Hi, I'd like you to design a small round robot vacuum cleaner for people in their first flat: hard floors, little money, no wish to install an app. You press one button, it wanders about, and it must get itself away from walls and chair legs. It picks up dust, hair, sand and crumbs and gives the floor a damp wipe at least 120 mm wide. The user wets the wipe by hand. We plan 100,000 a year. It should sell for under 40 euros, so parts and assembly together have to stay below about 12 euros.

It has to fit under furniture with 70 mm of room and between chair legs 320 mm apart. It should weigh no more than 1 kg, move at 0.2 m/s or faster, and cross sills and rug edges of 5 mm. Dirt along the skirting matters to buyers, so it should sweep at least 30 mm beyond its own body. The dust bin holds 400 ml and must be emptied without turning the robot over.

Electrically, it's a 3.7 V machine drawing 3 W, and one charge lasts 90 minutes. It charges in under four hours from any 5 V USB supply, through the lead we already pack with other products, which ends in a 3.5 x 1.35 mm barrel plug. The shops want 1,800 Pa of suction on the box. Tell me honestly if that doesn't go together with the rest. How it's made and who makes it is up to you.

---

**What the brief comes down to**

Robot and dust weigh about 10.8 N at the mass limit. Rolling drag at 3 % is 0.3 N and a wet wipe adds about as much, so travel takes 0.6 N. Running needs 3 W x 1.5 h = 4.5 Wh. The price leaves room for few motors and no navigation.

**1. Let the wall do the steering**

Two geared wheel motors with bump switches would steer properly. At 0.2 m/s on 32 mm wheels each needs 119 rpm, so a cheap 10,000 rpm motor needs an 84:1 gearbox, twice over, plus sensors. At this price that loses.

Instead, one motor drives two wheels on a common axle in a carrier that swivels endlessly on the upright drive shaft. When a wall stops the body, the wheels slip and the shaft's torque swings the carrier until the way is free. No wire crosses the swivel. The front band is a fixed bumper.

**2. One motor for travel and sweeping**

A size 130 motor lies on its flat above the wheel well. Worm and 32-tooth wheel, 12:36 spur gears and 21:14 bevels give 32 x 3 / 1.5 = 64:1. That is 156 rpm and 0.26 m/s.

The worm wheel's shaft also carries a 26-tooth gear pulley. It meshes with a twin, so the two side brushes turn opposite ways. Round belts, 9 to 21 mm, bring them to 134 rpm. A belt slips at about 5 mN m, so a jammed brush doesn't stall the drive.

**3. Brushes outside the wheels' path**

The spindles stand at x ±82.5, y 86.5, which is 119.5 from the centre. With a sweep radius of 59.5 the tufts reach 119.5 + 59.5 - 140 = 39 mm beyond the body. They pass 23 mm from the swivel axis, just outside the tyres' footprint. The hubs' undersides stand 6.2 above the floor, clear of a 5 mm sill.

**4. Fan flat, bin over it**

A 62 mm impeller standing on edge in its scroll needs more than 70 mm before any floor clearance, so the fan lies flat. The stack is:
- underside at 7.5
- fan motor from 13.2
- fan cover to 39.4, at its gasket's seat
- bin and its cover from 41.4 to 58.6
- lid from 60 to 62

Ahead of the fan the bin drops to 18.5, which gives most of its volume. It lifts out upward under a large lid. A rear drawer would take the wall through which the fan blows out.

**5. Air sized for the power there is**

1,800 Pa at 1 l/s is 1.8 W of air, and the fan motor takes only 1.5 W. The impeller's rim runs at 31 m/s, so even 1.2 x 31² = 1,150 Pa is out of reach. I expect about 500 Pa shut off and 1 to 1.3 l/s.

The floor slot is therefore only 50 x 4 mm: 1 l/s through 200 mm² is 5 m/s. The riser widens to about 225 mm², where 4.4 m/s is left. Sand of 0.5 mm falls at 3.7 m/s and a 1 mm crumb at about 4. A soft scraper carries the slot down to the floor, and a thin rubber flap keeps dust in when the fan stops.

**6. Wipe that doesn't lift the wheels**

The cloth is 140 x 90 mm. It hangs by its front edge on two hook-and-loop patches in sloping seats, and its tail trails on the floor. A plate pressed down by springs would take weight off the driven wheels.

**7. One cell, simple protection**

One 18650 cell of 1,500 mAh gives 5.55 Wh. One of 1,200 mAh would give 4.4, just short of the 4.5 needed. The board charges it at 0.5 A. It stops both motors after 2 s above 1 A (drive) or 0.8 A (fan).

**Torque, axis by axis**

- **Axle:** needs 0.6 N x 16 mm = 10 mN m. It has 20 at 0.55 A and about 80 at stall (3.7 mN m x 64, of which a third gets through).
- **Axle strength:** a wheel's 2.3 N acts 5.5 mm outside the shoulder of the 3 mm end, which is 5 MPa. Both wheels' load on one, a sideways skid and the notch make it about 90, against some 150 in endless bending. Fits set the diameter, not load.
- **Swivel:** scrubbing both tyres takes at most 4.6 N x 0.7 x 18.5 mm = 60 mN m, and the thrust ring adds 10. The main shaft gives 80 x 1.5 = 120 at stall. On a flat cell (1.15 A instead of 1.9) it gives 73, too little once the brushes take 5.
- **Brushes:** about 2 mN m each, below the belt's slip.
- **Fan:** 0.9 mN m at 9,500 rpm, which is 0.9 W at the shaft.
- **Idlers:** run free on steel pins.

**How the pieces are made**

At 100,000 a year moulds pay, and plain greased bores replace ball bearings.
- **Case, bin, fan housing:** injection-moulded ABS, 1.6 to 2.5 mm thick, mostly with 0.6 to 1° of draft. Windows over the bin's and idlers' snap barbs let them draw without slides. The lid needs four slides.
- **Gearbox, carrier, wheels, bushes:** moulded acetal, which runs on steel.
- **Gears:** moulded, acetal against PA6 all the way from worm to axle; the two gear pulleys are both acetal.
- **Impeller and brush hubs:** moulded PP; the hubs are then drilled for their tufts.
- **Scraper:** moulded TPE. **Tyres:** natural rubber, cured in a shut mould.
- **Shafts and pins:** cold-headed C10C steel, nickel plated. Pressed seats are knurled, and shoulders or collars set most of the hubs.
- **Gasket, pads, filter, flap, cloth:** die cut.

**Bought parts**

Two motors, cell with protection and thermistor, belts, tufts, hook-and-loop patches, switch, barrel socket, plugs and screws.

**Leads**

Motor and cell leads run across the tray to plugs on the main board. The button's board sits on the gearbox, so no lead joins the two halves of the case.

**Assembly**

1. Build the gearbox and screw it above the wheel well.
2. From below, add carrier, bevel gear, wheeled axle and cap.
3. Snap in the idlers; fit bushes, spindles, pulleys and belts.
4. Screw down scraper and clamp, fan unit, cell and boards; plug in the leads.
5. Set button and grille in place. Hang the lid in the top shell, lower it and drive six screws from below.
6. Add the band with three screws, then bin, brushes and cloth.

For service, bin, brushes and cloth come off by hand. Nine screws open the case.

**Check against the brief**

- **Under 70 mm, between legs 320 apart:** met; 62 high, 284 wide over the brushes, 319 at most in a turn.
- **One button, no app:** met, one switch starts and stops it.
- **1 kg:** estimated at 0.9 kg, to be weighed.
- **0.2 m/s:** 0.26 at 3.7 V; just missed on a flat cell (3.0 V), 0.197. The board must end the run at about 3.3 V, which leaves 0.22; to be tested.
- **5 mm sills:** missed from a standstill, to be tested with a run-up. A wheel of 16 mm radius meets the edge at 47° and would need a grip above 1, so it climbs only with a run-up and otherwise turns away. Even 40 mm wheels, all the height allows, would need 0.88 against the tyres' 0.7. The undriven idlers need 6.2 N x 1.06 = 6.6 N of push and get 3.2, so a standstill allows only about 1.8 mm. Would lower sills do?
- **30 mm beyond the body:** met only towards the two front corners, 39. Straight sideways the tufts reach 2 mm past the body's widest point, just enough to touch the skirting. Longer tufts would run into the wheels; a full 30 needs the spindles at about x ±110.5, y 45.5, with belts, leads and screws moved. It would then be 340 wide, so the bristles would have to bend between legs 320 apart. Or is this enough for you?
- **Dust, hair, sand and crumbs:** to be tested. At 1 l/s the riser's 4.4 m/s is only just above the 4 that a 1 mm crumb needs, and a clogged filter takes that away.
- **Wipe 120 wide:** met, 140.
- **400 ml:** met by calculation, about 407. With its rim at 56 the bin would hold 410 ml less 22 for the filter's pocket, only 388. The rim therefore stands at 57: 1 mm x 19,200 mm² is 19 ml more.
- **Emptied without turning over:** met, the bin lifts out at the top.
- **3.7 V, 3 W:** 2.96 W when running free (0.8 A), but for the motors alone. Controller, lamp and floor sensors have 0.04 W left, so their draw has to be checked. Missed at a wall, where it draws 1.2 A or more, at least 4.4 W and 5.9 in the worst scrub. Can you allow that for those few seconds?
- **90 minutes:** met by calculation with a new cell: 5.55 Wh / 3 W = 1.85 h, 111 minutes. A 1,200 mAh cell of the same size would stop after 88. To be tested, and it will shrink as the cell ages; time at walls, the floor sensors and the stop at 3.3 V also draw on the 21 minutes in reserve.
- **Charging under 4 h:** 3 h at full current plus the tail, about 3.75; to be tested. The socket takes your lead.
- **1,800 Pa:** missed, about 500. It shouldn't go on the box.
- **Frees itself:** to be tested. The worst scrub at a wall needs 70 / 1.5 = 47 mN m at the axle, about 1.2 A. That is above the 1 A cut-off, so the carrier has to come round within 2 s. On a flat cell it can stick, so the run must end at 3.3 V (80 against 75) or the track get narrower.
- **12 euros:** not costed; quotes must settle it, and the 40 in the shop, before release. The single travel motor, plain bearings and missing wall sensors serve it; floor sensors and a larger cell don't.

Not accepted: nothing senses stairs, so it can fall on someone. Floor sensors round its edge must stop the travel motor in time; their places and the stopping distance have to be worked out. The motor runs one way only, so at a stair the robot then stands still until someone carries it off. The sensors aren't in the model that follows yet, and they hold up its release.

Weak spots still open: rice stays on the floor, and crumbs as heavy with it, so a narrower riser has to be worked out. The axle has no seals against hair; the carrier needs a guard at each wheel. The open lid is no handle, because its stop bears only 5 mm from the hinge axis against a lever of 175. The robot's weight would put 380 N on it, so the stop must move outward.

design.py (build123d, millimetres) builds the pieces and their assembly, and ends with product, the parts list, where each made piece names the folder of its shop programs. Its other words: bodies: what moves as one, the first standing still; joins: how the copies of a body hold; joints: a tree, each at 0 in the pose drawn; after: joints that move first; holds_by: the pair that keeps a setting, or hand, or load; lifts_off: kept on by its weight, or free to be pulled out; flexible: thin and springy; stops: copies that meet at the end of a range; couples: gears, screws, belts and cables; followers: pushed along until they touch; rolls: how it runs on the floor; cables: drawn only; order: each copy with the way it comes from, and how far; show: about six seconds of the product at work; comes_out: pulls right out; along: threaded on before the wire is fixed; in_place: wound, tied or threaded where it sits; limbs: a latch, tab or flap that bends as part of its piece; yearly: how many are made in a year; spec: the ratings, loads, sizes and flows of such a product; turn: leaves its place by turning; aside: pushed off its place meanwhile; drives: what moves each axis; tools: tool points with their payload. Part 1 of 3:

FILE: design.py
"""Round robot vacuum cleaner, 280 x 62: swivelling two-wheel drive, two belt-driven side brushes, fan and 400 ml bin."""

import math

from build123d import *


# ---- Moulding and fits
DRAFT = 0.6  # inside walls, bosses and ribs
SKIN_DRAFT = 1  # outer walls
WALL = 2.3  # shell and band
TRAY_WALL, WELL_WALL = 2.5, 2
THIN = 1.6  # inner mouldings
PLAY = 0.15  # on the diameter of a greased plain bore
PRESS = 0.06  # on the diameter of a pressed hub
BIG, SMALL, MINI = 2.6, 2.2, 1.7  # tapping screws
PILOT = {BIG: 2.05, SMALL: 1.75, MINI: 1.3}
CLEAR = {BIG: 2.9, SMALL: 2.5, MINI: 2}
BOSS = {BIG: 5.6, SMALL: 4.8, MINI: 4}
HEAD = {BIG: (4.9, 2.15), SMALL: (4.2, 1.8), MINI: (3.2, 1.4), 2: (4, 1.6)}  # diameter, height

# ---- Body; the front is +y
RADIUS = 140
HEIGHT = 62
CEILING = HEIGHT - WALL
HEM = 12.5  # lower edge of the side wall
SHOULDER = 58  # where the rim's slope meets the side wall
SHOULDER_R = RADIUS - 0.8
CREST = (131.3, 61)  # radius and height of the rim's ridge
LEDGE = 60.3  # the step inside that ridge
SHOULDER_STEP = (138, 58.6)  # radius and height at which the slope steps down to the shoulder
GROOVE = (127.4, 128.7, 59.6)  # inner radius, outer radius, floor
BEVEL = (122, 126.4)  # the deck's front bevel: radius at its top and at its foot
BEVEL_END = -2.5
GAP = (-9, -1)  # the gap between rear wall and band, along y
SHELF = 57  # height of the shelf in that gap
INNER_R = 135.4  # the wall behind the gap
TONGUE_END = 12  # that wall runs on behind the band
BAND_INNER = 127.7
BAND_ANGLES = (25, 90, 155)  # its screws
BAND_SCREW_R = 130.5
BAND_RIBS = (10, 45, 68, 112, 135, 170)  # they bear on the tray in a bump
VENT_W, VENT_TOP = 94, 44
GRILLE_W, GRILLE_R = 100, (135, 136.7, 138.2)  # its edges lie behind the wall
GRILLE_BARS, GRILLE_PITCH, GRILLE_BAR = 4, 16, 2.2
GRILLE_SLOT, GRILLE_ROWS = (2.8, 4.4, 11), (19.5, 32.5)  # width, pitch, length; heights

# ---- Lid and button
LID_W, LID_L, LID_R, LID_Y = 189, 169, 55, -12.5
LID_T, LID_GAP = 2, 0.7
LID_FRONT, LID_BACK = LID_Y + LID_L / 2, LID_Y - LID_L / 2
RECESS = 59  # floor under the lid
SCOOP_Y, SCOOP_R, SCOOP_LIP, SCOOP_FLOOR, SCOOP_END = -82.5, 27, 2.8, 53.5, -90
HINGE_Y, HINGE_Z = 78, 57.5
NECK_X, NECK_W, NECK_R = 24, 18, (7.3, 11.3)  # swan necks
PEG_D, PEG_L = 3, 4.2
KEEPER_X, KEEPER_Z, KEEPER_SCREW = NECK_X + NECK_W + 0.3, 55, 9.2
LID_OPEN = 105
CATCH_X, CATCH_Y, CATCH_Z, CATCH_W, CATCH_T, CATCH_BARB = 36, -94.6, 46.5, 10, 1.35, 0.6  # about 9 N at the recess opens the pair
BUTTON_W, BUTTON_L, BUTTON_R, BUTTON_Y = 32, 24, 9, 99.5
BUTTON_GAP, BUTTON_BEVEL = 0.5, 1.2
COLLAR_Z, BUTTON_TRAVEL, BUTTON_FLOAT = 59.3, 0.25, 0.4  # it rests on the switch, clear of the collar
BUTTON_FOOT = COLLAR_Z - BUTTON_FLOAT - 1.1  # underside of flange and ribs: pressed at an edge, it rocks and clicks before they meet the board
BUTTON_RIB_X = 4.9  # two ribs stiffen it beside the switch
BUTTON_PEGS, BUTTON_PEG_D = [(-10.5, 0), (10.5, 0)], (1.9, 3)  # they keep it on the board until the top is on: peg, hole
BUTTON_PEG_DEPTH = 0.9  # in their holes; pressed, they stay clear of the pulleys below

# ---- Tray
UNDER = 7.5  # floor clearance
FLOOR = UNDER + TRAY_WALL
TRAY_TOP, TRAY_REAR_R, TRAY_STEP = 24, 137.2, -11.5
TUBE_TOP, TUBE_SEAT = 47, 45.2  # screw tubes
CASE_SCREWS = [(s * x, y) for x, y in ((60, 105.5), (112, 32), (58, -104)) for s in (-1, 1)]
BAND_SCREWS = [(BAND_SCREW_R * math.cos(math.radians(a)), BAND_SCREW_R * math.sin(math.radians(a))) for a in BAND_ANGLES]
TRAY_RIBS = (34, 68, 112, 146, 170, 190, 205, 230, 310, 335)  # angles of the gussets inside its wall
WIRE_GUIDES, BEND_R = [(56, 76), (96, 40)], 5  # pairs of posts; bends of the leads
TRAY_VENTS, TRAY_VENT = [(x, -125) for x in (-18, -6, 6, 18)], (6, 12)  # slots under the fan's duct

# ---- Wheels and carrier
WHEEL_D, WHEEL_W, RIM_D, TREADS = 32, 10, 26, 24
AXLE_Z = WHEEL_D / 2
TRACK = 37
SWIVEL_Y, WELL_D, WELL_Z = 90, 71, 33
WELL_TOP = WELL_Z + WELL_WALL
SHAFT_D, JOURNAL_D, AXLE_L = 3, 4, 46  # axle and main shaft run on their thick middles, and their hubs stop on its shoulders
AXLE_BEVEL_FRONT, AXLE_COLLAR = 5.6, (5.6, 1)  # the collar on which the axle's bevel stops: from the middle; diameter, width
AXLE_BEVEL_GAP = 0.8  # behind its hub, for the gate's stub; the wheels' hubs take the axle's thrust
SWIVEL_FLOAT, SWIVEL_BOSS = 0.6, 7  # room at each end of the carrier's bearing; its diameter
CARRIER_D, CARRIER_W, CARRIER_TOP, TROUGH_R = 33, 25.6, 31.5, 7.2
CARRIER_ROOM = 21.2  # between its axle bearings
CARRIER_SCREWS = [(0, -13), (0, 13)]
IDLER_X, IDLER_Y, IDLER_PIN_D, IDLER_PIN_L = 85, -68, 2.7, 27
IDLER_BAY = (11.4, 36, 33.4)  # width, length, ceiling
CLIP_X, CLIP_W, CLIP_T, CLIP_BARB, CLIP_ROOT, CLIP_Z = 10.8, 4, 1.7, 0.95, 27, 14.6  # the leaves that keep each pin in

# ---- Gearing: 32 x 36 / 12 x 14 / 21 = 64 to 1, 156 rpm and 0.26 m/s at the wheels
MODULE, BACKLASH = 0.5, 0.08
WORM_WHEEL_TEETH, PINION_TEETH, OUTPUT_TEETH, PULLEY_TEETH, SHIFT = 32, 12, 36, 26, 0.3
BEVEL_MODULE, BEVEL_TEETH = 0.8, (21, 14)
DRIVE_BEVEL_FRONT, DRIVE_BEVEL_BACK, DRIVE_BEVEL_HUB = 3.8, 7.8, 8.2  # above the axle
WORM_D, WORM_L, WORM_GAP = 5, 12.5, 2.2  # pitch diameter, length, distance from the motor
LEAD = math.pi * MODULE
FACE_W, PULLEY_FACE = 3.4, 2.2
PULLEY_X = MODULE * PULLEY_TEETH / 2
PULLEY_Y = SWIVEL_Y + math.sqrt((MODULE * (PINION_TEETH + OUTPUT_TEETH) / 2) ** 2 - PULLEY_X**2)
WORM_Y = PULLEY_Y + (MODULE * WORM_WHEEL_TEETH + WORM_D) / 2
MOTOR_D, MOTOR_FLATS, MOTOR_L, MOTOR_BOSS, MOTOR_SHAFT, MOTOR_SHAFT_L = 20.1, 15.1, 25, 6.1, 2, 9  # size 130 motor
MOTOR_X = 17.1  # its front face
BOX_FLOOR = WELL_TOP + 1.2
SPLIT = BOX_FLOOR + MOTOR_FLATS / 2  # the gearbox parts on the motor's axis
BOX_ROOM = (-10.8, MOTOR_X - THIN, 79.2, 114.8)
BOX_CEILING, BOX_TOP = 47.1, 48.6
GEAR_Z, COLLAR = 37.5, (3.6, 46.1, 46.75)  # underside of the gears; the pulley shafts' collar: diameter, from, to
BOX_MOUNTS = [(-16.4, 84), (-16.4, 108), (21, 84)]
BOX_SCREWS = [(32, WORM_Y + s * 14.4) for s in (-1, 1)]
SPIGOT_D, PIN_D = 11, 2
MAIN_SHAFT_Z = 18.8  # its lower end
HUB_CAP = 1  # the closed end of a bore that bottoms on its shaft

# ---- Brushes
BRUSH_X, BRUSH_Y = 82.5, 86.5
BRUSH_REACH = 59.5
TUFTS, TUFT_D, TUFT_FAN, STRAND_D = 6, 2.5, 13, 0.46
TUFT_SLOPE = 27  # of its hole; the floor bends the bristles up
BRUSH_ANGLES = (74, 15)  # first tuft of the left and of the right brush
BRUSH_HUB_D, BRUSH_HUB_Z, BRUSH_HUB_CONE = 24, (6.2, 17.1), (3, 1.5)  # it clears a sill of 5; its coned edge: width, height
TUFT_ROOT = (6.4, 9.3)  # radius and height of a tuft's inner end
BRUSH_BAY_D, BRUSH_BAY_Z, TOWER_TOP = 27, 19.1, 49
BUSH_D, BUSH_FLAT, BUSH_L, BUSH_FLANGE, BUSH_Z = 6.4, 5.8, 2.8, (9, 1.2), 22.4  # flange: diameter, thickness; seat of the lower bush
SPINDLE_FLOAT = 0.3  # at each end of a tower
POST_D, POST_HEX, POST_HEX_Z, POST_CATCH_Z, PRONG_D = 8, 7, 14.3, 9.1, 5.4
POST_TOP = BUSH_Z - BUSH_FLANGE[1] - SPINDLE_FLOAT
SPINDLE_Z = (15.5, 55.2)  # its lower end bottoms in the post
SPINDLE_SHOULDER = TOWER_TOP + BUSH_FLANGE[1] + SPINDLE_FLOAT  # the pulley stops here
BELT_D, BELT_Z, BELT_PULLEYS = 1.5, 52.7, (9, 21)  # pulley diameters at the cord's middle
BRUSH_PULLEY_W = 3.6  # across its rim
BELT_SPAN = math.hypot(BRUSH_X - PULLEY_X, BRUSH_Y - PULLEY_Y)

# ---- Fan
FAN_Y, IMPELLER_D, SHROUD_D, VANES = -56, 62, 48, 13
FAN_BASE, FAN_TOP, EYE_D = 25.5, 37, 32
SCROLL_R, SCROLL_STEP, DUCT_X, DUCT_END = 33, 3.3, 36, 134.7
FAN_SCREWS = [(x, FAN_Y + y) for x, y in ((31.9, 25.1), (-39.9, 20.5), (-45.8, -42), (22.3, -54.2))]
FAN_MOTOR_D, FAN_MOTOR_L, FAN_MOTOR_BOSS, FAN_MOTOR_HOLES, FAN_SHAFT_L = 24.4, 12.3, 6, 17, 8  # size 300 motor
GASKET, GASKET_Z = (41, 35, 3), 39.4  # outside, inside, free thickness; its seat, on which the bin squeezes it by a third. 360 mm2 at 4 kPa lift the bin with 1.4 N

# ---- Bin
BIN_W, BIN_BACK, BIN_FRONT, BIN_R, BIN_STEP = 156, -82, 49, 22, -11.5
BIN_LOW, BIN_HIGH, BIN_TOP = 18.5, 41.4, 57  # undersides of its deep and shallow part, rim
BIN_POSTS = [(s * x, y) for x, y in ((22, -4), (55, 36)) for s in (-1, 1)]
BIN_PLAY, BIN_LEAD = 0.65, 1.5  # round the bin in its well; chamfers that lead it in
WELL_SHELF, WELL_FOOT, KERB = 40.7, FLOOR + 0.3, (1.3, 3)  # the well's floor over fan and cell; its wall ends inside a kerb on the tray
GRIP, GRIP_BAR, GRIP_Y = (20, 32, 13), 7, 10  # two finger wells in the bin's cover: width, length, depth; the bar between them
# The fan moves 1 to 1.3 l/s. Under the scraper's lips (220 mm2) and up the riser (200 to 230 mm2) that is 4.4 to 6.5 m/s;
# sand of 0.5 mm falls at 3.7 m/s, and a crumb of 1 mm at about 4.
INLET_W, INLET_L, INLET_Y, RISER_TOP = 50, 4, 35, 34
# The flap is limp rubber sheet (2 MPa): about 20 Pa lift its free 12 mm through 45 degrees, and it falls shut by its weight.
FLAP, FLAP_T, FLAP_LAND, FLAP_Y = (INLET_W + 3, 15, 1.5), 0.25, 3, 39
FILTER_W, FILTER_L, FILTER_T, FILTER_Z = 70, 40, 3, 45.4
FILTER_GRIP = 0.5  # the felt is this much wider than its pocket all round, so that it seals and stays in
FRAME_Z = FILTER_Z + 0.8 * FILTER_T  # the frame squeezes the filter onto its ledge
LATCH_Y, LATCH_W, LATCH_Z, LATCH_OUT, LATCH_BARB, LATCH_PLAY = -16, 10, 44.5, 1.4, 0.95, 0.2
LATCH_LEAF = 20  # a nail goes behind its wings
SCRAPER_W, SCRAPER_T, SCRAPER_FLANGE = 72, 1.1, 1.5
SCRAPER_Z, SCRAPER_LIP_Z, SCRAPER_CHEEK_Z = 0.5, 3, 5.5  # above the floor: rear blade, front lip, ends; blade and lip fold over a sill
INLET_Z = FLOOR + SCRAPER_FLANGE  # the bin's nozzle ends on the scraper
CLAMP_Z, CLAMP_SCREWS = 14.6, [(x, INLET_Y - 12) for x in (-28, 0, 28)]
# The cloth hangs by its front edge, clear of the floor, on sloping seats. Its tail trails on the floor with 4.5 of room above it,
# and presses there with its wet weight and its own spring, about 0.5 N.
CLOTH, CLOTH_R, CLOTH_SLOPE, CLOTH_BEND = (140, 90, 3), 6, 5, 40  # width, length, thickness; corners; angle; radius of the bend
PATCH, PATCH_T, PATCH_X, PATCH_Y, PATCH_Z = 25, 1.5, 50, 5, UNDER + 1.7  # hooks and loops close to 3; the middle of their seat

# ---- Cell and boards
CELL_D, CELL_L, CELL_X, CELL_Y, CELL_Z = 18.6, 69, 57, -60, 19.7  # 18650 with its protection
CELL_ROOM, CELL_PAD, CELL_SQUEEZE = 19.2, (12, 9, 3), 1  # for cells up to 19 x 69.5; the foam under the strap and behind the cell
CELL_FRONT, CELL_STOP = CELL_Y + CELL_L / 2, CELL_Y - CELL_L / 2 - CELL_PAD[2] + CELL_SQUEEZE
STRAP_Y, STRAP_SPAN = -44, 29.4
STRAP_ROOF = CELL_D / 2 + CELL_PAD[2] - CELL_SQUEEZE
BOARD_W, BOARD_L, BOARD_T, BOARD_R, BOARD_AT = 41, 56, 1.6, 2, (109.5, -6, 15)
BOARD_HOLES, BOARD_POSTS = [(-16, -23.5), (16, -2)], [(-17, 25), (17, 25), (17, -25)]
SOCKET_AT, SOCKET_SLOT, SOCKET_NOTCH = (10.7, -14), (2, 0.8), 9.5  # charging socket on the board
HEADERS = {"cell": (3, -16, -13, 90), "fan": (2, -16, -2, 270), "drive": (2, -9, 23, 0), "button": (4, 5, 23, 0)}  # ways, x, y, turn
PITCH, HEADER_H, PLUG_H = 2, 6, 8  # JST PH
KEY_BOARD_W, KEY_BOARD_Y, KEY_BOARD_T, KEY_BOARD_Z = 28, (-25, 12), 1.2, 55.4  # about the button's middle
KEY_HOLES, KEY_WIRES, KEY_WIRE_D = [(-9.5, -17), (9.5, -17)], [(PITCH * (k - 1.5), -23.2) for k in range(4)], 0.8
KEY_RESTS = (-9, 9)  # two ribs on the gearbox carry the board, ahead of the switch and behind it
SWITCH_W, SWITCH_BODY, SWITCH_H = 5.2, 1.0, 1.5  # low surface-mount tactile switch

# ---- Barrel socket 3.5 x 1.35
DC_SOCKET_PIN = 1.3  # centre pin
DC_SOCKET_MOUTH = 3.9  # opening for the plug
DC_SOCKET_WIDE = 6.4  # body width
DC_SOCKET_HIGH = 6.5  # height of the front block
DC_SOCKET_BLOCK = 2.5  # length of the front block
DC_SOCKET_LEN = 11.5  # body length
DC_SOCKET_FRONT = 10.8  # from the origin to the front face
DC_SOCKET_AXIS = 3.6  # the plug's axis above the board
DC_SOCKET_DEEP = 8.5  # depth that the plug enters
DC_SOCKET_SLEEVE = 5  # from the origin forward to the sleeve's terminal
DC_SOCKET_SIDE = [3.3, 2.5]  # the switch's terminal: sideways, forward
DC_SOCKET_TAB = [1.6, 0.3, 3]  # terminals: width, thickness, length below the board


# ---------------------------------------------------------------- sketches and features
def discs(d, *spots):
    with BuildSketch() as sketch:
        with Locations(*(spots or [(0, 0)])):
            Circle(d / 2)
    return sketch.sketch


def pads(w, l, r, *spots):
    with BuildSketch() as sketch:
        with Locations(*(spots or [(0, 0)])):
            RectangleRounded(w, l, r) if r else Rectangle(w, l)
    return sketch.sketch


def span(x0, x1, y0, y1, r=0):
    return pads(x1 - x0, y1 - y0, r, ((x0 + x1) / 2, (y0 + y1) / 2))


def outline(*corners):
    """A polygon; a third number rounds that corner."""
    with BuildSketch() as sketch:
        with BuildLine():
            Polyline(*[c[:2] for c in corners], close=True)
        make_face()
        for x, y, r in [c for c in corners if len(c) > 2]:
            fillet(sketch.vertices().sort_by_distance((x, y))[0], r)
    return sketch.sketch


def prism(sketch, z0, z1, draft=None):
    """The sketch at full size on z0, drawn to z1 with its sides leaning in. Sides up to 3 high stay square."""
    draft = DRAFT * (abs(z1 - z0) > 3) if draft is None else draft
    solids = [Solid.extrude(face.moved(Pos(0, 0, z0)), (0, 0, z1 - z0)) for face in sketch.faces()]
    root = Plane((0, 0, z0), z_dir=(0, 0, z1 - z0))
    return Part([s.draft([f for f in s.faces() if abs(f.normal_at().Z) < 0.5], root, draft) if draft else s for s in solids])


def put(sketch, z0, z1, draft=None):
    add(prism(sketch, z0, z1, draft))


def cut(sketch, z0, z1, draft=None):
    add(prism(sketch, z0, z1, draft), mode=Mode.SUBTRACT)


def turned(*corners):
    """A profile of (radius, height) revolved about z."""
    return Solid.revolve(Plane.XZ * outline(*corners).face(), 360, Axis.Z)


def along_x(sketch, x0, x1):
    """A sketch of (y, z) drawn from x0 to x1."""
    return Part([Solid.extrude(Plane.YZ.offset(x0) * face, (x1 - x0, 0, 0)) for face in sketch.faces()])


def along_y(sketch, y0, y1):
    """A sketch of (x, z) drawn from y0 to y1."""
    return Part([Solid.extrude(Plane.XZ.offset(-y0) * face, (0, y1 - y0, 0)) for face in sketch.faces()])


def bosses(screw, spots, root, tip, floor):
    """Screw bosses from root to tip, cored down to floor, with a lead-in."""
    way = math.copysign(1, tip - root)
    add(prism(discs(BOSS[screw], *spots), tip, root, -DRAFT))
    cut(discs(PILOT[screw] + 0.05, *spots), tip, floor, DRAFT)
    cut(discs(PILOT[screw] + 0.6, *spots), tip, tip - way * 0.4, 40)


def polar(r, degrees):
    return r * math.cos(math.radians(degrees)), r * math.sin(math.radians(degrees))


def mirrored(x, y):
    return [(-x, y), (x, y)]


def on_board(spots):
    return [(BOARD_AT[0] + x, BOARD_AT[1] + y) for x, y in spots]


def tooth_flank(module, teeth, shift, backlash):
    """(radius, half angle) up one flank of a 20 degree involute tooth."""
    involute = lambda a: math.tan(a) - a
    pressure, pitch = math.radians(20), module * teeth / 2
    base, root, tip = pitch * math.cos(pressure), pitch + module * (shift - 1.25), pitch + module * (shift + 1)
    half = (module * (math.pi / 2 + 2 * shift * math.tan(pressure)) - backlash) / (2 * pitch) + involute(pressure)
    low = max(base, root)
    flank = [(r, half - involute(math.acos(base / r))) for r in (low, (low + tip) / 2, tip)]
    return ([(root, flank[0][1])] if base - root > 0.05 else []) + flank


def toothed(teeth, flank):
    """A gear's outline, with one tooth on +x."""
    pitch = 360 / teeth
    up, down = ([polar(r, side * math.degrees(a)) for r, a in flank] for side in (-1, 1))
    tooth = [Edge.make_line(up[-1], down[-1]), Edge.make_line(down[0], polar(flank[0][0], pitch - math.degrees(flank[0][1])))]
    for points in (up, down):
        tooth += [Edge.make_three_point_arc(*points[-3:])] + ([Edge.make_line(*points[:2])] if len(points) > 3 else [])
    return Face(Wire([edge.rotate(Axis.Z, k * pitch) for k in range(teeth) for edge in tooth]))


def spur(teeth, shift=0, backlash=BACKLASH):
    return toothed(teeth, tooth_flank(MODULE, teeth, shift, backlash))


def bevel_cone(teeth, mate, back, front):
    """Straight bevel teeth that run to an apex at the origin, between two heights."""
    cone, pitch, height = math.atan2(teeth, mate), BEVEL_MODULE * teeth / 2, BEVEL_MODULE * mate / 2
    flank = [(r - pitch / math.cos(cone), a / math.cos(cone)) for r, a in tooth_flank(BEVEL_MODULE, teeth / math.cos(cone), 0, BACKLASH)]
    at = lambda z: Pos(0, 0, z) * toothed(teeth, [((pitch + e * math.cos(cone)) * z / (height - e * math.sin(cone)), a) for e, a in flank]).outer_wire()
    return Solid.make_loft([at(front), at(back)], ruled=True)


def hub_bore(shaft, z0, z1):
    """A pressed bore with a lead-in at z0."""
    cut(discs(shaft - PRESS), z0, z1, 0)
    cut(discs(shaft + 0.5), z0, z0 + math.copysign(0.35, z1 - z0), 45)


# ---------------------------------------------------------------- outer skin
def lid_plan(grow=0):
    return pads(LID_W + 2 * grow, LID_L + 2 * grow, LID_R + grow, (0, LID_Y))


def bin_plan(grow=0):
    return span(-BIN_W / 2 - grow, BIN_W / 2 + grow, BIN_BACK - grow, BIN_FRONT + grow, BIN_R + grow)


def button_plan(grow=0, y=0):
    return pads(BUTTON_W + 2 * grow, BUTTON_L + 2 * grow, BUTTON_R + grow, (0, y))


def inlet_plan(grow=0):
    return pads(INLET_W + 2 * grow, INLET_L + 2 * grow, 1 + grow, (0, INLET_Y))


def finger_plan(grow=0):
    return pads(BIN_W + 31 + 2 * grow, 40 + 2 * grow, 10 + grow, (0, LATCH_Y))


def ahead_of(y, z0, z1):
    return prism(span(-2 * RADIUS, 2 * RADIUS, y, 2 * RADIUS), z0, z1, DRAFT)


def behind(y, z0, z1):
    return prism(span(-2 * RADIUS, 2 * RADIUS, -2 * RADIUS, y), z0, z1, DRAFT)


def shell_room(wall):
    """The hollow under deck, rim and rear wall."""
    roof, foot = HEIGHT - wall, HEM - 1
    rear = turned((0, roof), (GROOVE[0] - wall - 1, roof), (GROOVE[0] - wall / 2, GROOVE[2] - wall), (GROOVE[1] + wall / 2, GROOVE[2] - wall),
                  (GROOVE[1] + wall, CREST[1] - wall - 0.3), (SHOULDER_R - wall, SHOULDER - wall + 0.3), (RADIUS - wall, foot), (0, foot))
    front = turned((0, roof), (BEVEL[0] - wall / 3, roof), (BEVEL[1] - wall, GROOVE[2] - wall * 0.7), (BEVEL[1] - wall + 0.1, SHELF - wall), (CREST[0] - wall / 4, SHELF - wall),
                   (INNER_R - 0.55 - wall, SHELF - 1.5 - wall * 0.8), (INNER_R + 0.2 - wall, foot), (0, foot))
    deck = prism(discs(2 * (GROOVE[0] - wall - 1.2)), roof, SHELF - wall - 1, -SKIN_DRAFT) & behind(BEVEL_END - wall, foot, HEIGHT)
    return (rear & behind(GAP[0] + 0.5 - wall, foot - 1, HEIGHT)) + front + deck


def scoop(grow=0):
    """The finger recess; with grow, the wall round it."""
    lip = SCOOP_R - SCOOP_LIP
    top = [(SCOOP_R + 1, CEILING + 0.5), (0, CEILING + 0.5)] if grow else [(lip, HEIGHT - 1.5), (SCOOP_R, HEIGHT), (SCOOP_R, HEIGHT + 1), (0, HEIGHT + 1)]
    bowl = turned((0, SCOOP_FLOOR - grow), (lip - 6 + grow * 0.6, SCOOP_FLOOR - grow, 9 + grow), *top)
    return Pos(0, SCOOP_Y) * bowl & behind(SCOOP_END + grow, HEIGHT + 2, SCOOP_FLOOR - 3)


def socket_notch(z0):
    """The round-ended notch for the charging plug, open toward z0."""
    y, z, r = BOARD_AT[1] + SOCKET_AT[1], BOARD_AT[2] + BOARD_T + DC_SOCKET_AXIS, SOCKET_NOTCH / 2
    end = z + math.copysign(r, z - z0)
    return along_x(outline((y - r - 0.3, z0), (y - r, end, r - 0.6), (y + r, end, r - 0.6), (y + r + 0.3, z0)), INNER_R - 4, RADIUS + 1)


def band_room():
    return ahead_of(TONGUE_END, HEM - 2, SHELF + 0.1)


def tray_room():
    return prism(discs(2 * INNER_R + 1), HEM - 1, TRAY_TOP + 0.1)


def vent_window():
    return prism(span(-VENT_W / 2, VENT_W / 2, -2 * RADIUS, 20 - RADIUS), HEM - 1, VENT_TOP, SKIN_DRAFT)


def neck_windows():
    return prism(pads(NECK_W + PEG_L + 1.2, 19, 0, *mirrored(NECK_X + (NECK_W + PEG_L) / 2, HINGE_Y - 11.5)), RECESS - WELL_WALL, CEILING)


def catch_windows(z):
    return prism(pads(CATCH_W + 1.8, 4.6, 0, *mirrored(CATCH_X, CATCH_Y + 1.2)), RECESS, z)


def strikes():
    """A lip for each catch; above it the wall stands back, since the barb swings outward as it rises."""
    y, root = CATCH_Y - 0.1, RECESS - WELL_WALL + 0.5
    wall = outline((y - 1.05, root), (y - 0.8, CATCH_Z + 2), (y - 0.01, CATCH_Z + 0.6), (y, CATCH_Z), (y - 2.2, CATCH_Z), (y - 2.7, root))
    return along_x(wall, -RADIUS, RADIUS) & prism(pads(CATCH_W + 1, 10, 0, *mirrored(CATCH_X, CATCH_Y)), root, CATCH_Z)


def well_room(wall):
    """The bin's well, grown by a wall: it has a floor over fan and cell, and reaches down to the tray ahead of them."""
    y, z, lead = BIN_STEP - BIN_PLAY - wall, WELL_SHELF - wall * THIN / WELL_WALL, (BIN_LEAD - 0.3) * (1 - wall / WALL)
    lean = (z - UNDER) * math.tan(math.radians(DRAFT))
    step = outline((-RADIUS, UNDER), (y + lean, UNDER), (y, z - lead), (y - lead, z), (-RADIUS, z))
    return prism(bin_plan(BIN_PLAY + wall), RECESS, WELL_FOOT) - along_x(step, -RADIUS, RADIUS)


def rim_profile():
    """Corners from the ledge over the ridge and down the side wall."""
    return [(CREST[0] - 0.4, LEDGE), (CREST[0] - 0.3, CREST[1] + 0.1, 0.4), (*SHOULDER_STEP, 0.4), (SHOULDER_STEP[0] + 0.05, SHOULDER), (SHOULDER_R, SHOULDER, 0.9), (RADIUS, HEM)]


def make_top_shell():
    top, far = HEIGHT + 1, RADIUS + 1
    with BuildPart() as shell:
        add(turned((0, HEIGHT), (GROOVE[0] - 0.3, HEIGHT, 0.8), (GROOVE[0], GROOVE[2]), (GROOVE[1], GROOVE[2]), (GROOVE[1] + 0.2, LEDGE), *rim_profile(), (0, HEM)))
        # the rim ends at the gaps; ahead of them the deck is bevelled
        rim = turned((GROOVE[0] + 0.6, top), (GROOVE[0] + 0.7, SHELF), (CREST[0], SHELF), (INNER_R - 0.55, SHELF - 1.5), (INNER_R + 0.2, HEM - 1), (far, HEM - 1), (far, top))
        add(rim & ahead_of(GAP[0], top + 1, HEM - 2), mode=Mode.SUBTRACT)
        edge = turned((BEVEL[0], top), (BEVEL[0], HEIGHT), (BEVEL[1], GROOVE[2]), (BEVEL[1] + 0.05, SHELF), (CREST[0] - 1, SHELF), (CREST[0] - 1, top))
        add(edge & ahead_of(BEVEL_END, top + 1, SHELF - 1), mode=Mode.SUBTRACT)
        for hollow in (shell_room(WALL), band_room(), tray_room(), vent_window(), socket_notch(HEM - 1)):
            add(hollow, mode=Mode.SUBTRACT)
        # lid recess and bin well
        put(lid_plan(LID_GAP + WALL), CEILING, RECESS - WELL_WALL)
        add(well_room(WELL_WALL))
        put(finger_plan(1.8), RECESS - WELL_WALL, WELL_SHELF - THIN)
        add(scoop(1.8))
        cut(lid_plan(LID_GAP), HEIGHT, RECESS)
        add(well_room(0), mode=Mode.SUBTRACT)
        cut(bin_plan(BIN_PLAY + BIN_LEAD), RECESS, RECESS - BIN_LEAD - 0.5, 45)
        cut(finger_plan(), RECESS, WELL_SHELF)
        cut(discs(GASKET[0] + 2, (0, FAN_Y)) + discs(HEAD[BIG][0] + 1.2, *FAN_SCREWS[:2]), WELL_SHELF, WELL_SHELF - THIN)
        add(scoop(), mode=Mode.SUBTRACT)
        add(catch_windows(RECESS - WELL_WALL), mode=Mode.SUBTRACT)
        add(strikes())
        # hinge: windows for the swan necks, pads over the pegs, bosses for the keepers
        add(neck_windows(), mode=Mode.SUBTRACT)
        put(pads(PEG_L - 0.6, PEG_D, 0, *mirrored(KEEPER_X + PEG_L / 2, HINGE_Y)), CEILING, HINGE_Z + PEG_D / 2 + 0.1)
        bosses(SMALL, mirrored(KEEPER_X + KEEPER_SCREW, HINGE_Y), CEILING, KEEPER_Z, HEIGHT - 1.3)
        # button
        put(button_plan(2.6, BUTTON_Y), CEILING, COLLAR_Z)
        cut(button_plan(0.25, BUTTON_Y), HEIGHT, COLLAR_Z)
        cut(button_plan(BUTTON_GAP, BUTTON_Y), HEIGHT, HEIGHT - 1.4)
        cut(button_plan(BUTTON_GAP + BUTTON_BEVEL, BUTTON_Y), HEIGHT, HEIGHT - 0.8, 60)
        cut(button_plan(0.85, BUTTON_Y), COLLAR_Z, COLLAR_Z + 0.8, 45)  # lead-in
        bosses(BIG, CASE_SCREWS, CEILING + 0.1, TUBE_TOP, CEILING)
    return shell.part


def band_half():
    return ahead_of(GAP[1] - 0.5, HEM - 1, HEIGHT)


def make_front_band():
    under = CREST[1] - WALL
    with BuildPart() as band:
        add(turned((BAND_INNER, under - 0.9), (BAND_INNER + 0.1, LEDGE, 0.6), *rim_profile(),
                   (RADIUS - WALL, HEM), (SHOULDER_R - WALL, SHOULDER - 1.4), (CREST[0], under)))
        add(band_half(), mode=Mode.INTERSECT)
        bosses(SMALL, BAND_SCREWS, under + 0.4, TUBE_TOP, under - 0.5)
        rib = prism(span(INNER_R + 0.2, RADIUS - 1.2, -0.7, 0.7), SHOULDER - 0.6, HEM + 3, 0.5)
        add([rib.rotate(Axis.Z, a) for a in BAND_RIBS])
    return band.part


def swan_neck():
    """Profile (y, z) of the lid's arm: an arc about the hinge that passes under the deck's edge."""
    start, end = 158, 179 + LID_OPEN  # open, the arm lies under the deck's edge
    with BuildSketch() as neck:
        with Locations((HINGE_Y, HINGE_Z)):
            Circle(NECK_R[1])
            Circle(NECK_R[0], mode=Mode.SUBTRACT)
            add(outline((0, 0), *[polar(2 * NECK_R[1], a) for a in (start, (start + end) / 2, end)]), mode=Mode.INTERSECT)
            add(span(-NECK_R[1], -NECK_R[0] - 0.6, 0, HEIGHT - HINGE_Z - 1))  # root
        reach = sum(NECK_R) / 2
        with Locations(Vector(HINGE_Y, HINGE_Z) + Vector(*polar(reach / 2, end))):
            SlotCenterToCenter(reach, NECK_R[1] - NECK_R[0] + 0.2, rotation=end)
    return neck.sketch


def make_lid():
    under = HEIGHT - LID_T
    with BuildPart() as lid:
        put(lid_plan(), HEIGHT, HEIGHT - 0.6)
        put(lid_plan(), HEIGHT - 0.6, under, 35)
        put(span(LID_W / 2 - 2, LID_W / 2, LID_Y - 4, LID_Y + 4), HEIGHT - 0.6, under)  # land for the gate
        put(lid_plan(-2.2) - lid_plan(-3.5) - pads(NECK_W + 8, 20, 0, *mirrored(NECK_X + NECK_W / 2, LID_FRONT)) - pads(CATCH_W + 4, 20, 0, *mirrored(CATCH_X, LID_BACK)), under, RECESS)
        put(pads(1.4, BIN_FRONT - BIN_BACK - 20, 0, *[(x, (BIN_FRONT + BIN_BACK) / 2) for x in (-50, 0, 50)]), under, BIN_TOP + THIN)  # ribs that hold the bin down
        neck = Plane.YZ * prism(swan_neck(), NECK_X, NECK_X + NECK_W) & prism(span(NECK_X, NECK_X + NECK_W, 0, RADIUS), HEIGHT, HINGE_Z - NECK_R[1] - 1)
        neck += along_x(discs(PEG_D, (HINGE_Y, HINGE_Z)), NECK_X + 1, NECK_X + NECK_W + PEG_L)
        tip = CATCH_Z - 2.6
        catch = along_x(outline((CATCH_Y, under), (CATCH_Y + 0.1, CATCH_Z + 0.2), (CATCH_Y - 0.1 - CATCH_BARB, CATCH_Z - 0.6), (CATCH_Y - 0.1 - CATCH_BARB, CATCH_Z - 0.9),
                                (CATCH_Y + 0.2, tip), (CATCH_Y + CATCH_T, tip), (CATCH_Y + CATCH_T + 0.15, under)), CATCH_X - CATCH_W, CATCH_X + CATCH_W)
        catch &= prism(pads(CATCH_W, 10, 0, (CATCH_X, CATCH_Y)), under, tip - 1)
        add([neck, catch, neck.mirror(Plane.YZ), catch.mirror(Plane.YZ)])
    return lid.part


def make_hinge_keeper():
    """A seat for the lid's peg, open toward the deck; the pad on the shell closes it and keeps the keeper from turning."""
    with BuildPart() as keeper:
        put(span(0, KEEPER_SCREW + 3, -3, 3, 1), KEEPER_Z - 1.4, KEEPER_Z)
        put(span(0, PEG_L, -3, 3, 1), KEEPER_Z, CEILING - 0.1)
        r = (PEG_D + PLAY) / 2
        add(along_x(outline((-r - 0.05, CEILING), (-r, HINGE_Z - r, r - 0.1), (r, HINGE_Z - r, r - 0.1), (r + 0.05, CEILING)), -1, PEG_L + 1), mode=Mode.SUBTRACT)
        cut(discs(CLEAR[SMALL], (KEEPER_SCREW, 0)), KEEPER_Z, KEEPER_Z - 1.4)
    return keeper.part


def make_button():
    flange, board = COLLAR_Z - BUTTON_FLOAT, KEY_BOARD_Z + KEY_BOARD_T
    with BuildPart() as button:
        put(button_plan(), flange, HEIGHT)
        fillet(button.faces().sort_by(Axis.Z)[-1].edges(), 0.5)
        put(button_plan(1.7), flange, BUTTON_FOOT)
        cut(button_plan(-1.4), BUTTON_FOOT, HEIGHT - THIN)
        put(discs(2.4), HEIGHT - THIN, board + SWITCH_H)
        put(pads(1.2, BUTTON_L - 1.4, 0, *mirrored(BUTTON_RIB_X, 0)), HEIGHT - THIN, BUTTON_FOOT)
        put(discs(BUTTON_PEG_D[0], *BUTTON_PEGS), HEIGHT - THIN, board - BUTTON_PEG_DEPTH)
    return button.part


def make_grille():
    w, pitch, length = GRILLE_SLOT
    bars = [(GRILLE_PITCH * (k - (GRILLE_BARS - 1) / 2), (HEM + VENT_TOP - 0.2) / 2) for k in range(GRILLE_BARS)]
    slots = [(GRILLE_PITCH * (k - GRILLE_BARS / 2) + s * pitch, z) for k in range(GRILLE_BARS + 1) for s in (-1, 0, 1) for z in GRILLE_ROWS]
    with BuildPart() as grille:
        put(discs(2 * GRILLE_R[1]), HEM, VENT_TOP + 2, 0)
        add(along_y(pads(GRILLE_BAR, VENT_TOP - 0.2 - HEM, 0, *bars), -RADIUS, 0) & prism(discs(2 * GRILLE_R[2]), HEM, VENT_TOP, 0))
        cut(discs(2 * GRILLE_R[0]), HEM, VENT_TOP + 2, 0)
        add(prism(span(-GRILLE_W / 2, GRILLE_W / 2, -RADIUS, 0), HEM, HEIGHT, 0), mode=Mode.INTERSECT)
        add(along_y(pads(w, length, 1, *slots), -RADIUS, 0), mode=Mode.SUBTRACT)
    return grille.part


# ---------------------------------------------------------------- tray
def tray_body(wall):
    """The tray's dish less a wall; it is wider behind, where it lies inside the shell."""
    top = TRAY_TOP + wall
    lean = math.tan(math.radians(SKIN_DRAFT))
    corner = lambda r: [(r - 0.7, UNDER + wall), (r + 0.7 * lean, UNDER + wall + 0.7)] if wall else [(r, UNDER, 2.5)]
    dish = lambda r: turned((0, UNDER + wall), *corner(r - wall - (TRAY_TOP - UNDER - wall) * lean), (r - wall + wall * lean, top), (0, top))
    return dish(INNER_R) + (dish(TRAY_REAR_R) & behind(TRAY_STEP - wall, top + 1, UNDER - 1))


def idler_bay(wall, z0):
    w, l, ceiling = IDLER_BAY
    bay = prism(pads(w + 2 * wall + 0.5, l + 2 * wall + 0.5, 0), z0, ceiling + wall).solid()
    return bay.fillet(13 + wall, bay.edges().group_by(Axis.Z)[-1].filter_by(Axis.X))


def idler_seat():
    """A notch in both walls of the bay bears the pin."""
    r = IDLER_PIN_D / 2 + 0.05
    return along_x(outline((-r - 0.4, UNDER - 1), (-r + 0.02, AXLE_Z + r - 0.05, r - 0.1), (r - 0.02, AXLE_Z + r - 0.05, r - 0.1), (r + 0.4, UNDER - 1)), -CLIP_X, CLIP_X)


def clip_pockets(wall=0):
    """Room for the pin's ends and for the leaves to bend."""
    plan = pads(2 * (IDLER_PIN_L / 2 + 0.35 - CLIP_X + wall), 8.4 + 2 * wall, 0, *mirrored(CLIP_X, 2))
    return prism(plan, UNDER + wall, CLIP_ROOT + wall)


def clip_windows():
    """Open above each barb."""
    return prism(pads(CLIP_W + 0.5, IDLER_PIN_D + 0.3, 0, *mirrored(CLIP_X, 0)), CLIP_ROOT + THIN + 1, CLIP_Z)


def clips():
    y, tip = IDLER_PIN_D / 2, CLIP_Z - 2.4
    leaf = outline((y, CLIP_ROOT + 1), (y, CLIP_Z), (y - CLIP_BARB, CLIP_Z), (y - CLIP_BARB + 0.01, CLIP_Z - 0.5), (y + 0.3, tip), (y + CLIP_T, tip), (y + CLIP_T + 0.15, CLIP_ROOT + 1))
    return along_x(leaf, -IDLER_PIN_L, IDLER_PIN_L) & prism(pads(CLIP_W, 10, 0, *mirrored(CLIP_X, 0)), CLIP_ROOT + 1, tip)


def bush_plan(grow, *spots):
    """Round, with a flat that keeps the bush from turning."""
    return discs(BUSH_D + 2 * grow, *spots) & pads(BUSH_D + 2 * grow, 2 * BUSH_D, 0, *[(x + BUSH_FLAT - BUSH_D, y) for x, y in spots])


def grille_notch():
    return prism(span(-GRILLE_W / 2 - 0.35, GRILLE_W / 2 + 0.35, -2 * RADIUS, 20 - RADIUS), TRAY_TOP + 1, HEM)


def patch_seats(wall):
    """Two sloping hollows in the underside, grown by a wall."""
    half, slope = PATCH / 2 + 0.5 + wall, math.tan(math.radians(CLOTH_SLOPE))
    side = outline((PATCH_Y - half, UNDER + wall), (PATCH_Y + half, UNDER + wall), (PATCH_Y + half, PATCH_Z + wall + half * slope), (PATCH_Y - half, PATCH_Z + wall - half * slope))
    return [along_x(side, x - half, x + half) for x in (-PATCH_X, PATCH_X)]


def kerb_plan(out):
    """Round the foot of the bin's well."""
    return bin_plan(BIN_PLAY + WELL_WALL + out) & span(-RADIUS, RADIUS, BIN_STEP - BIN_PLAY - WELL_WALL - out, RADIUS)


def make_tray():
    swivel, towers, idlers = (0, SWIVEL_Y), mirrored(BRUSH_X, BRUSH_Y), mirrored(IDLER_X, IDLER_Y)
    root = FLOOR - 0.2
    with BuildPart() as tray:
        add(tray_body(0))
        add(tray_body(TRAY_WALL), mode=Mode.SUBTRACT)
        add([grille_notch(), socket_notch(TRAY_TOP + 1)], mode=Mode.SUBTRACT)
        put(pads(THIN, 6, 0, *mirrored(GRILLE_W / 2 - 3, -123.1)), root, TRAY_TOP)  # stays behind the grille
        cut(pads(*TRAY_VENT, 1, *TRAY_VENTS), UNDER, FLOOR)
        add(patch_seats(WELL_WALL))
        add(patch_seats(0), mode=Mode.SUBTRACT)
        put(kerb_plan(KERB[0]) + pads(28, 5, 0, (0, SWIVEL_Y - WELL_D / 2)) - kerb_plan(0), FLOOR, FLOOR + KERB[1])  # tied to the wheel well
        # wells, towers and screw tubes
        put(discs(WELL_D + 2 * WELL_WALL, swivel), WELL_TOP, root, -DRAFT)
        put(discs(BRUSH_BAY_D + 3.6, *towers), BRUSH_BAY_Z + WELL_WALL, root, -DRAFT)
        put(discs(BUSH_FLANGE[0] + 4.1, *towers), BRUSH_BAY_Z + WELL_WALL, BUSH_Z + 1.8)
        put(discs(BUSH_D + 3.6, *towers), BUSH_Z + 1.8, TOWER_TOP)
        put(discs(BOSS[BIG] + 3.8, *CASE_SCREWS), root, TUBE_TOP + 1)
        put(discs(BOSS[SMALL] + 3.6, *BAND_SCREWS), root, TUBE_TOP + 1)
        add([Pos(*at) * idler_bay(THIN, root) for at in idlers])
        add([Pos(*at) * clip_pockets(THIN) for at in idlers])
        cut(discs(WELL_D, swivel), WELL_Z, UNDER, -DRAFT)
        cut(discs(SPIGOT_D + 0.2, swivel), WELL_Z, WELL_TOP)
        cut(discs(BRUSH_BAY_D, *towers), BRUSH_BAY_Z, UNDER, -DRAFT)
        cut(discs(BUSH_FLANGE[0] + 0.7, *towers), BRUSH_BAY_Z, BUSH_Z)
        cut(bush_plan(-0.1, *towers), BUSH_Z, TOWER_TOP)
        for seat, way in ((BUSH_Z, 1), (TOWER_TOP, -1)):
            cut(bush_plan(PLAY / 2, *towers), seat, seat + way * (BUSH_L + 0.15))
        for screw, spots in ((BIG, CASE_SCREWS), (SMALL, BAND_SCREWS)):
            cut(discs(BOSS[screw], *spots), TUBE_SEAT, UNDER, -DRAFT)
            cut(discs(CLEAR[screw], *spots), TUBE_SEAT, TUBE_TOP)
            cut(discs(BOSS[screw] + 0.6, *spots), TUBE_TOP + 1, TUBE_TOP, 10)
        add([Pos(*at) * hollow for at in idlers for hollow in (idler_bay(0, UNDER), idler_seat(), clip_pockets())], mode=Mode.SUBTRACT)
        add([Pos(*at) * clips() for at in idlers])
        add([Pos(*at) * clip_windows() for at in idlers], mode=Mode.SUBTRACT)
        rib = lambda r: prism(span(r - 10, r - 1.5, -0.7, 0.7), root, TRAY_TOP - 2)
        add([rib(INNER_R if a < 180 else TRAY_REAR_R).rotate(Axis.Z, a) for a in TRAY_RIBS])
        # inlet and bin seats
        cut(pads(SCRAPER_W + 0.4, INLET_L + 2 * SCRAPER_T + 0.4, 0, (0, INLET_Y)), UNDER, FLOOR)
        put(pads(12, 1.4, 0, *BIN_POSTS), root, BIN_LOW)
        # cell cradle
        cradle = prism(pads(CELL_ROOM + 2.4, 1.4, 0, *[(CELL_X, CELL_Y + y) for y in (-24, 2, 28)]), root, CELL_Z - 3)
        add(cradle - along_y(discs(CELL_ROOM, (CELL_X, CELL_Z + (CELL_ROOM - CELL_D) / 2)), -RADIUS, 0))
        put(pads(12, 1.5, 0, (CELL_X, CELL_FRONT + 0.75)), root, CELL_Z - 4)
        put(pads(CELL_PAD[0] + 1, 1.5, 0, (CELL_X, CELL_STOP - 0.7)), root, CELL_Z + 1)
        put(pads(4, 1.4, 0, *on_board(BOARD_POSTS)), root, BOARD_AT[2])
        guides = lambda out: [(x + s * out, y) for x, y in WIRE_GUIDES for s in (-1, 1)]
        put(pads(THIN, 6, 0, *guides(5)) + pads(4, THIN, 0, *guides(7)), root, 32)
        bosses(BIG, BOX_MOUNTS, WELL_TOP, SPLIT - THIN, WELL_TOP - 0.4)
        bosses(BIG, FAN_SCREWS, root, FAN_BASE, FLOOR)
        bosses(SMALL, CLAMP_SCREWS, root, CLAMP_Z, FLOOR - 0.9)
        bosses(SMALL, [(CELL_X + s * STRAP_SPAN / 2, STRAP_Y) for s in (-1, 1)], root, CELL_Z, FLOOR)
        bosses(SMALL, on_board(BOARD_HOLES), root, BOARD_AT[2], FLOOR - 0.6)
    return tray.part


def make_scraper():
    """A soft mouth: it carries the nozzle's slot down to the floor."""
    wall = (INLET_L + SCRAPER_T) / 2
    with BuildPart() as scraper:
        put(pads(SCRAPER_W + 5, INLET_L + 10, 2, (0, INLET_Y)) - pads(INLET_W, INLET_L, 0, (0, INLET_Y)), FLOOR, INLET_Z)
        put(pads(SCRAPER_W, SCRAPER_T, 0, (0, INLET_Y - wall)), FLOOR, SCRAPER_Z)
        put(pads(INLET_W + 2 * SCRAPER_T + 1, SCRAPER_T, 0, (0, INLET_Y + wall)), FLOOR, SCRAPER_LIP_Z)
        put(pads(SCRAPER_T, 2 * wall, 0, *mirrored((INLET_W + SCRAPER_T) / 2, INLET_Y)), FLOOR, SCRAPER_CHEEK_Z)
    return scraper.part


def make_scraper_clamp():
    """Its collar squeezes the scraper's flange, and its funnel leads the bin's nozzle in."""
    y, mouth, top = CLAMP_SCREWS[0][1], THIN + 0.5, CLAMP_Z + THIN
    with BuildPart() as clamp:
        put(span(-SCRAPER_W / 2, SCRAPER_W / 2, y - 5, INLET_Y + 9, 2), CLAMP_Z, top)
        put(inlet_plan(mouth + 1.8), CLAMP_Z, INLET_Z - 0.25)
        put(pads(SCRAPER_W - 8, 1.2, 0, (0, y - 3.8)), CLAMP_Z, FLOOR)
        cut(inlet_plan(mouth), CLAMP_Z, FLOOR, -DRAFT)
        cut(inlet_plan(mouth), CLAMP_Z, top, -45)
        cut(discs(CLEAR[SMALL], *CLAMP_SCREWS), CLAMP_Z, top)
    return clamp.part


def strap_limits():
    return prism(pads(STRAP_SPAN + 6.5, 10, 2), 0, CELL_D)


def strap_arch(wall):
    half = CELL_ROOM / 2 + 0.4 + wall
    return outline((-half, -1), (0.3 - half, STRAP_ROOF + wall, 3 + wall), (half - 0.3, STRAP_ROOF + wall, 3 + wall), (half, -1))


def make_cell_strap():
    """About the cell's axis. Only its foam pad touches the cell."""
    with BuildPart() as strap:
        add(along_y(strap_arch(THIN) + span(-STRAP_SPAN / 2 - 3.5, STRAP_SPAN / 2 + 3.5, 0, THIN) - strap_arch(0), -6, 6))
        add(strap_limits(), mode=Mode.INTERSECT)
        cut(discs(CLEAR[SMALL], *mirrored(STRAP_SPAN / 2, 0)), 0, THIN)
    return strap.part


def make_cell_pad():
    return flat_piece(pads(*CELL_PAD[:2], 1), CELL_PAD[2])


# ---------------------------------------------------------------- gearbox
def gearbox_plan(wall):
    x0, x1, y0, y1 = BOX_ROOM
    return span(x0 - wall, x1 + wall, y0 - wall, y1 + wall, 2 + wall)


def motor_bay(wall):
    half = MOTOR_D / 2 + 0.15 + wall
    return span(MOTOR_X - 0.1 - wall, MOTOR_X + MOTOR_L + 0.2 + wall, WORM_Y - half, WORM_Y + half)


def gearbox_ears():
    return pads(12, 6.4, 3.1, *[(x + math.copysign(2.8, -x), y) for x, y in BOX_MOUNTS]) - gearbox_plan(0.8)


def motor_openings():
    """The seat of the motor's boss, and the window for its terminals."""
    back = MOTOR_X + MOTOR_L
    window = outline((WORM_Y - 8.8, SPLIT), (WORM_Y - 8.2, SPLIT - 3.4), (WORM_Y + 8.2, SPLIT - 3.4), (WORM_Y + 8.8, SPLIT), (WORM_Y + 8.2, SPLIT + 3.4), (WORM_Y - 8.2, SPLIT + 3.4))
    return [along_x(discs(MOTOR_BOSS + 0.1, (WORM_Y, SPLIT)), MOTOR_X - 3, MOTOR_X + 1), along_x(window, back - 1, back + 3)]

def make_gearbox_base():
    swivel, pins = (0, SWIVEL_Y), mirrored(PULLEY_X, PULLEY_Y)
    with BuildPart() as base:
        put(gearbox_plan(THIN), SPLIT, WELL_TOP)
        put(motor_bay(THIN), SPLIT, WELL_TOP)
        put(discs(BOSS[SMALL] + 0.4, *BOX_SCREWS) + pads(3, 3, 0, *[(x, y + math.copysign(2.4, WORM_Y - y)) for x, y in BOX_SCREWS]), SPLIT, WELL_TOP)
        put(gearbox_ears(), SPLIT, SPLIT - THIN)
        cut(gearbox_plan(0), SPLIT, BOX_FLOOR)
        cut(motor_bay(0), SPLIT, BOX_FLOOR)
        add(motor_openings(), mode=Mode.SUBTRACT)
        put(discs(JOURNAL_D + 3, swivel) + discs(PIN_D + 2.4, *pins), BOX_FLOOR, GEAR_Z - 0.05)
        put(discs(SPIGOT_D, swivel) - discs(SWIVEL_BOSS + 1, swivel), WELL_TOP, WELL_Z + 0.2, 5)
        cut(discs(JOURNAL_D + PLAY, swivel) + discs(PIN_D + PLAY, *pins), GEAR_Z, WELL_Z, 0)
        cut(discs(CLEAR[BIG], *BOX_MOUNTS), SPLIT, SPLIT - THIN)
        cut(discs(PILOT[SMALL], *BOX_SCREWS), SPLIT, BOX_FLOOR, 0)
    return base.part


def make_gearbox_cover():
    swivel, pins, top = (0, SWIVEL_Y), mirrored(PULLEY_X, PULLEY_Y), BOX_FLOOR + MOTOR_FLATS
    x0, x1, y0, y1 = BOX_ROOM
    with BuildPart() as cover:
        put(gearbox_plan(THIN), SPLIT, BOX_TOP)
        hump = outline((WORM_Y - 13, SPLIT), (WORM_Y - 13, SPLIT + 2), (WORM_Y - 9.2, top), (WORM_Y + 9.2, top), (WORM_Y + 13, SPLIT + 2), (WORM_Y + 13, SPLIT))
        add(along_x(hump, 0, RADIUS) & prism(motor_bay(THIN), SPLIT, top + 1))
        put(gearbox_ears() + pads(6, 8, 2, *[(x, y + math.copysign(1, WORM_Y - y)) for x, y in BOX_SCREWS]), SPLIT, SPLIT + THIN)
        cut(gearbox_plan(0), SPLIT, BOX_CEILING)
        # the motor's round shoulders are held; its upper flat lies open, under the belt
        add(along_x(discs(MOTOR_D + 0.05, (WORM_Y, SPLIT)) + span(WORM_Y - 7.5, WORM_Y + 7.5, SPLIT, top + 1), 0, RADIUS) & prism(motor_bay(0), SPLIT, top + 1), mode=Mode.SUBTRACT)
        add(motor_openings(), mode=Mode.SUBTRACT)
        put(discs(SHAFT_D + 3, swivel), BOX_CEILING, SPLIT + 0.45)
        put(discs(SHAFT_D + 3, swivel), BOX_TOP, BOX_TOP + 1.7)
        put(discs(PIN_D + 2.4, *pins), BOX_TOP, BOX_TOP + 0.3)
        put(discs(2.4, (x0 + 1.4, y1 - 2.6), (x1 - 1.4, y0 + 2.6)), BOX_CEILING, SPLIT - 1.2)  # pegs in the base's corners
        # seats of the button's board
        for y in KEY_RESTS:
            put(span(x0 - THIN / 2, x1 + THIN / 2, BUTTON_Y + y - 0.65, BUTTON_Y + y + 0.65), BOX_TOP, KEY_BOARD_Z)
        bosses(MINI, [(x, BUTTON_Y + y) for x, y in KEY_HOLES], BOX_TOP, KEY_BOARD_Z, BOX_TOP + 1.6)
        cut(discs(SHAFT_D + PLAY, swivel), BOX_TOP + 0.3, SPLIT, 0)
        cut(discs(PIN_D + PLAY, *pins), BOX_TOP + 1, SPLIT, 0)
        cut(discs(CLEAR[BIG], *BOX_MOUNTS) + discs(CLEAR[SMALL], *BOX_SCREWS), SPLIT, SPLIT + THIN)
    return cover.part


def make_worm():
    """Right hand, one start; z = 0 faces the motor. A groove lies on +x where the wheel meshes."""
    tip, root, slope = WORM_D / 2 + MODULE, WORM_D / 2 - 1.25 * MODULE, math.tan(math.radians(20))
    half = lambda r: LEAD / 4 + BACKLASH / 2 + (r - WORM_D / 2) * slope
    first = (MOTOR_X - WORM_GAP - PULLEY_X) % LEAD - 2 * LEAD
    section = Plane.XZ * outline((root, -half(root)), (tip + 0.1, -half(tip + 0.1)), (tip + 0.1, half(tip + 0.1)), (root, half(root))).face()
    turn = Solid.sweep(section, Wire([Edge.make_helix(LEAD, LEAD, WORM_D / 2)]), is_frenet=True)
    with BuildPart() as worm:
        add(turned((0, 0), (root - 0.1, 0), (tip, 0.8), (tip, WORM_L - 0.8), (root - 0.1, WORM_L), (0, WORM_L)).rotate(Axis.Z, 45))
        for k in range(math.ceil(WORM_L / LEAD) + 3):
            add(Pos(0, 0, first + k * LEAD) * turn, mode=Mode.SUBTRACT)
        hub_bore(MOTOR_SHAFT, 0, MOTOR_SHAFT_L - WORM_GAP)  # it bottoms on the shaft
    return worm.part


def make_worm_wheel():
    """With its pinion below it."""
    wheel = SPLIT - FACE_W / 2 - GEAR_Z
    with BuildPart() as gear:
        put(spur(PINION_TEETH, SHIFT), 0, wheel, 0)
        put(spur(WORM_WHEEL_TEETH, 0, 2 * BACKLASH), wheel, wheel + FACE_W, 0)
        cut(discs(12) - discs(5), wheel + FACE_W, wheel + THIN)
        put(discs(5), wheel + FACE_W, COLLAR[1] - GEAR_Z)
        hub_bore(PIN_D, COLLAR[1] - GEAR_Z, 0)
    return gear.part


def make_output_gear():
    with BuildPart() as gear:
        put(spur(OUTPUT_TEETH, -SHIFT), 0, FACE_W, 0)
        cut(discs(13.6) - discs(6.2), FACE_W, THIN)
        put(discs(6.2), FACE_W, SPLIT + 0.2 - GEAR_Z)
        hub_bore(SHAFT_D, 0, SPLIT + 0.2 - GEAR_Z)
    return gear.part


def belt_groove(d, z, rim):
    """Profile corners of a round groove, from below."""
    r = 0.55 * BELT_D
    return [(rim, z - r - 0.1), (d / 2 - BELT_D / 2, z - r, r - 0.1), (d / 2 - BELT_D / 2, z + r, r - 0.1), (rim, z + r + 0.1)]


def make_gear_pulley():
    z, rim = BELT_Z - BOX_TOP - 0.4, BELT_PULLEYS[0] / 2 + 1
    with BuildPart() as pulley:
        put(spur(PULLEY_TEETH), 0, PULLEY_FACE)
        add(turned((0, PULLEY_FACE), (rim, PULLEY_FACE), *belt_groove(BELT_PULLEYS[0], z, rim), (rim, z + 1.7), (0, z + 1.7)))
        cut(discs(8) - discs(4.6), 0, 1)
        hub_bore(PIN_D, 0, z + 1.7 - HUB_CAP)
    return pulley.part


def shaft_corners(d, length, *collar):
    return [(0, 0), (d / 2 - 0.3, 0), (d / 2, 0.4), *collar, (d / 2, length - 0.4), (d / 2 - 0.3, length), (0, length)]


def shoulders(d, thick, low, high, *collar):
    """Corners of a thicker length of a shaft."""
    return [(d / 2, low), (thick / 2 - 0.1, low), (thick / 2, low + 0.1), *collar, (thick / 2, high - 0.1), (thick / 2 - 0.1, high), (d / 2, high)]


def headed_shaft(corners):
    with BuildPart() as shaft:
        add(turned(*corners))
    return shaft.part


def main_shaft_corners():
    return shaft_corners(SHAFT_D, BOX_TOP - MAIN_SHAFT_Z, *shoulders(SHAFT_D, JOURNAL_D, AXLE_Z + DRIVE_BEVEL_HUB - MAIN_SHAFT_Z, GEAR_Z - MAIN_SHAFT_Z))


def make_main_shaft():
    return headed_shaft(main_shaft_corners())


def axle_corners():
    wheel, bevel = (AXLE_L - TRACK + WHEEL_W + 1) / 2, AXLE_L / 2 - AXLE_BEVEL_FRONT
    collar = shoulders(JOURNAL_D, AXLE_COLLAR[0], bevel, bevel + AXLE_COLLAR[1])
    return shaft_corners(SHAFT_D, AXLE_L, *shoulders(SHAFT_D, JOURNAL_D, wheel, AXLE_L - wheel, *collar))


def make_axle():
    return headed_shaft(axle_corners())


def spindle_corners():
    """The pulley's end is thinner, so that its knurl passes the bushes."""
    shoulder, length = SPINDLE_SHOULDER - SPINDLE_Z[0], SPINDLE_Z[1] - SPINDLE_Z[0]
    return shaft_corners(SHAFT_D, length)[:3] + shoulders(PIN_D, SHAFT_D, 0, shoulder)[3:] + shaft_corners(PIN_D, length)[3:]


def make_spindle():
    return headed_shaft(spindle_corners())


def make_idler_pin():
    return headed_shaft(shaft_corners(IDLER_PIN_D, IDLER_PIN_L))


def pulley_shaft_corners():
    r, low, high = COLLAR[0] / 2, COLLAR[1] - WELL_TOP - 0.1, COLLAR[2] - WELL_TOP - 0.1
    return shaft_corners(PIN_D, BELT_Z + 1.7 - HUB_CAP - WELL_TOP - 0.1, (PIN_D / 2, low), (r - 0.15, low), (r, low + 0.15), (r, high - 0.15), (r - 0.15, high), (PIN_D / 2, high))


def make_pulley_shaft():
    return headed_shaft(pulley_shaft_corners())
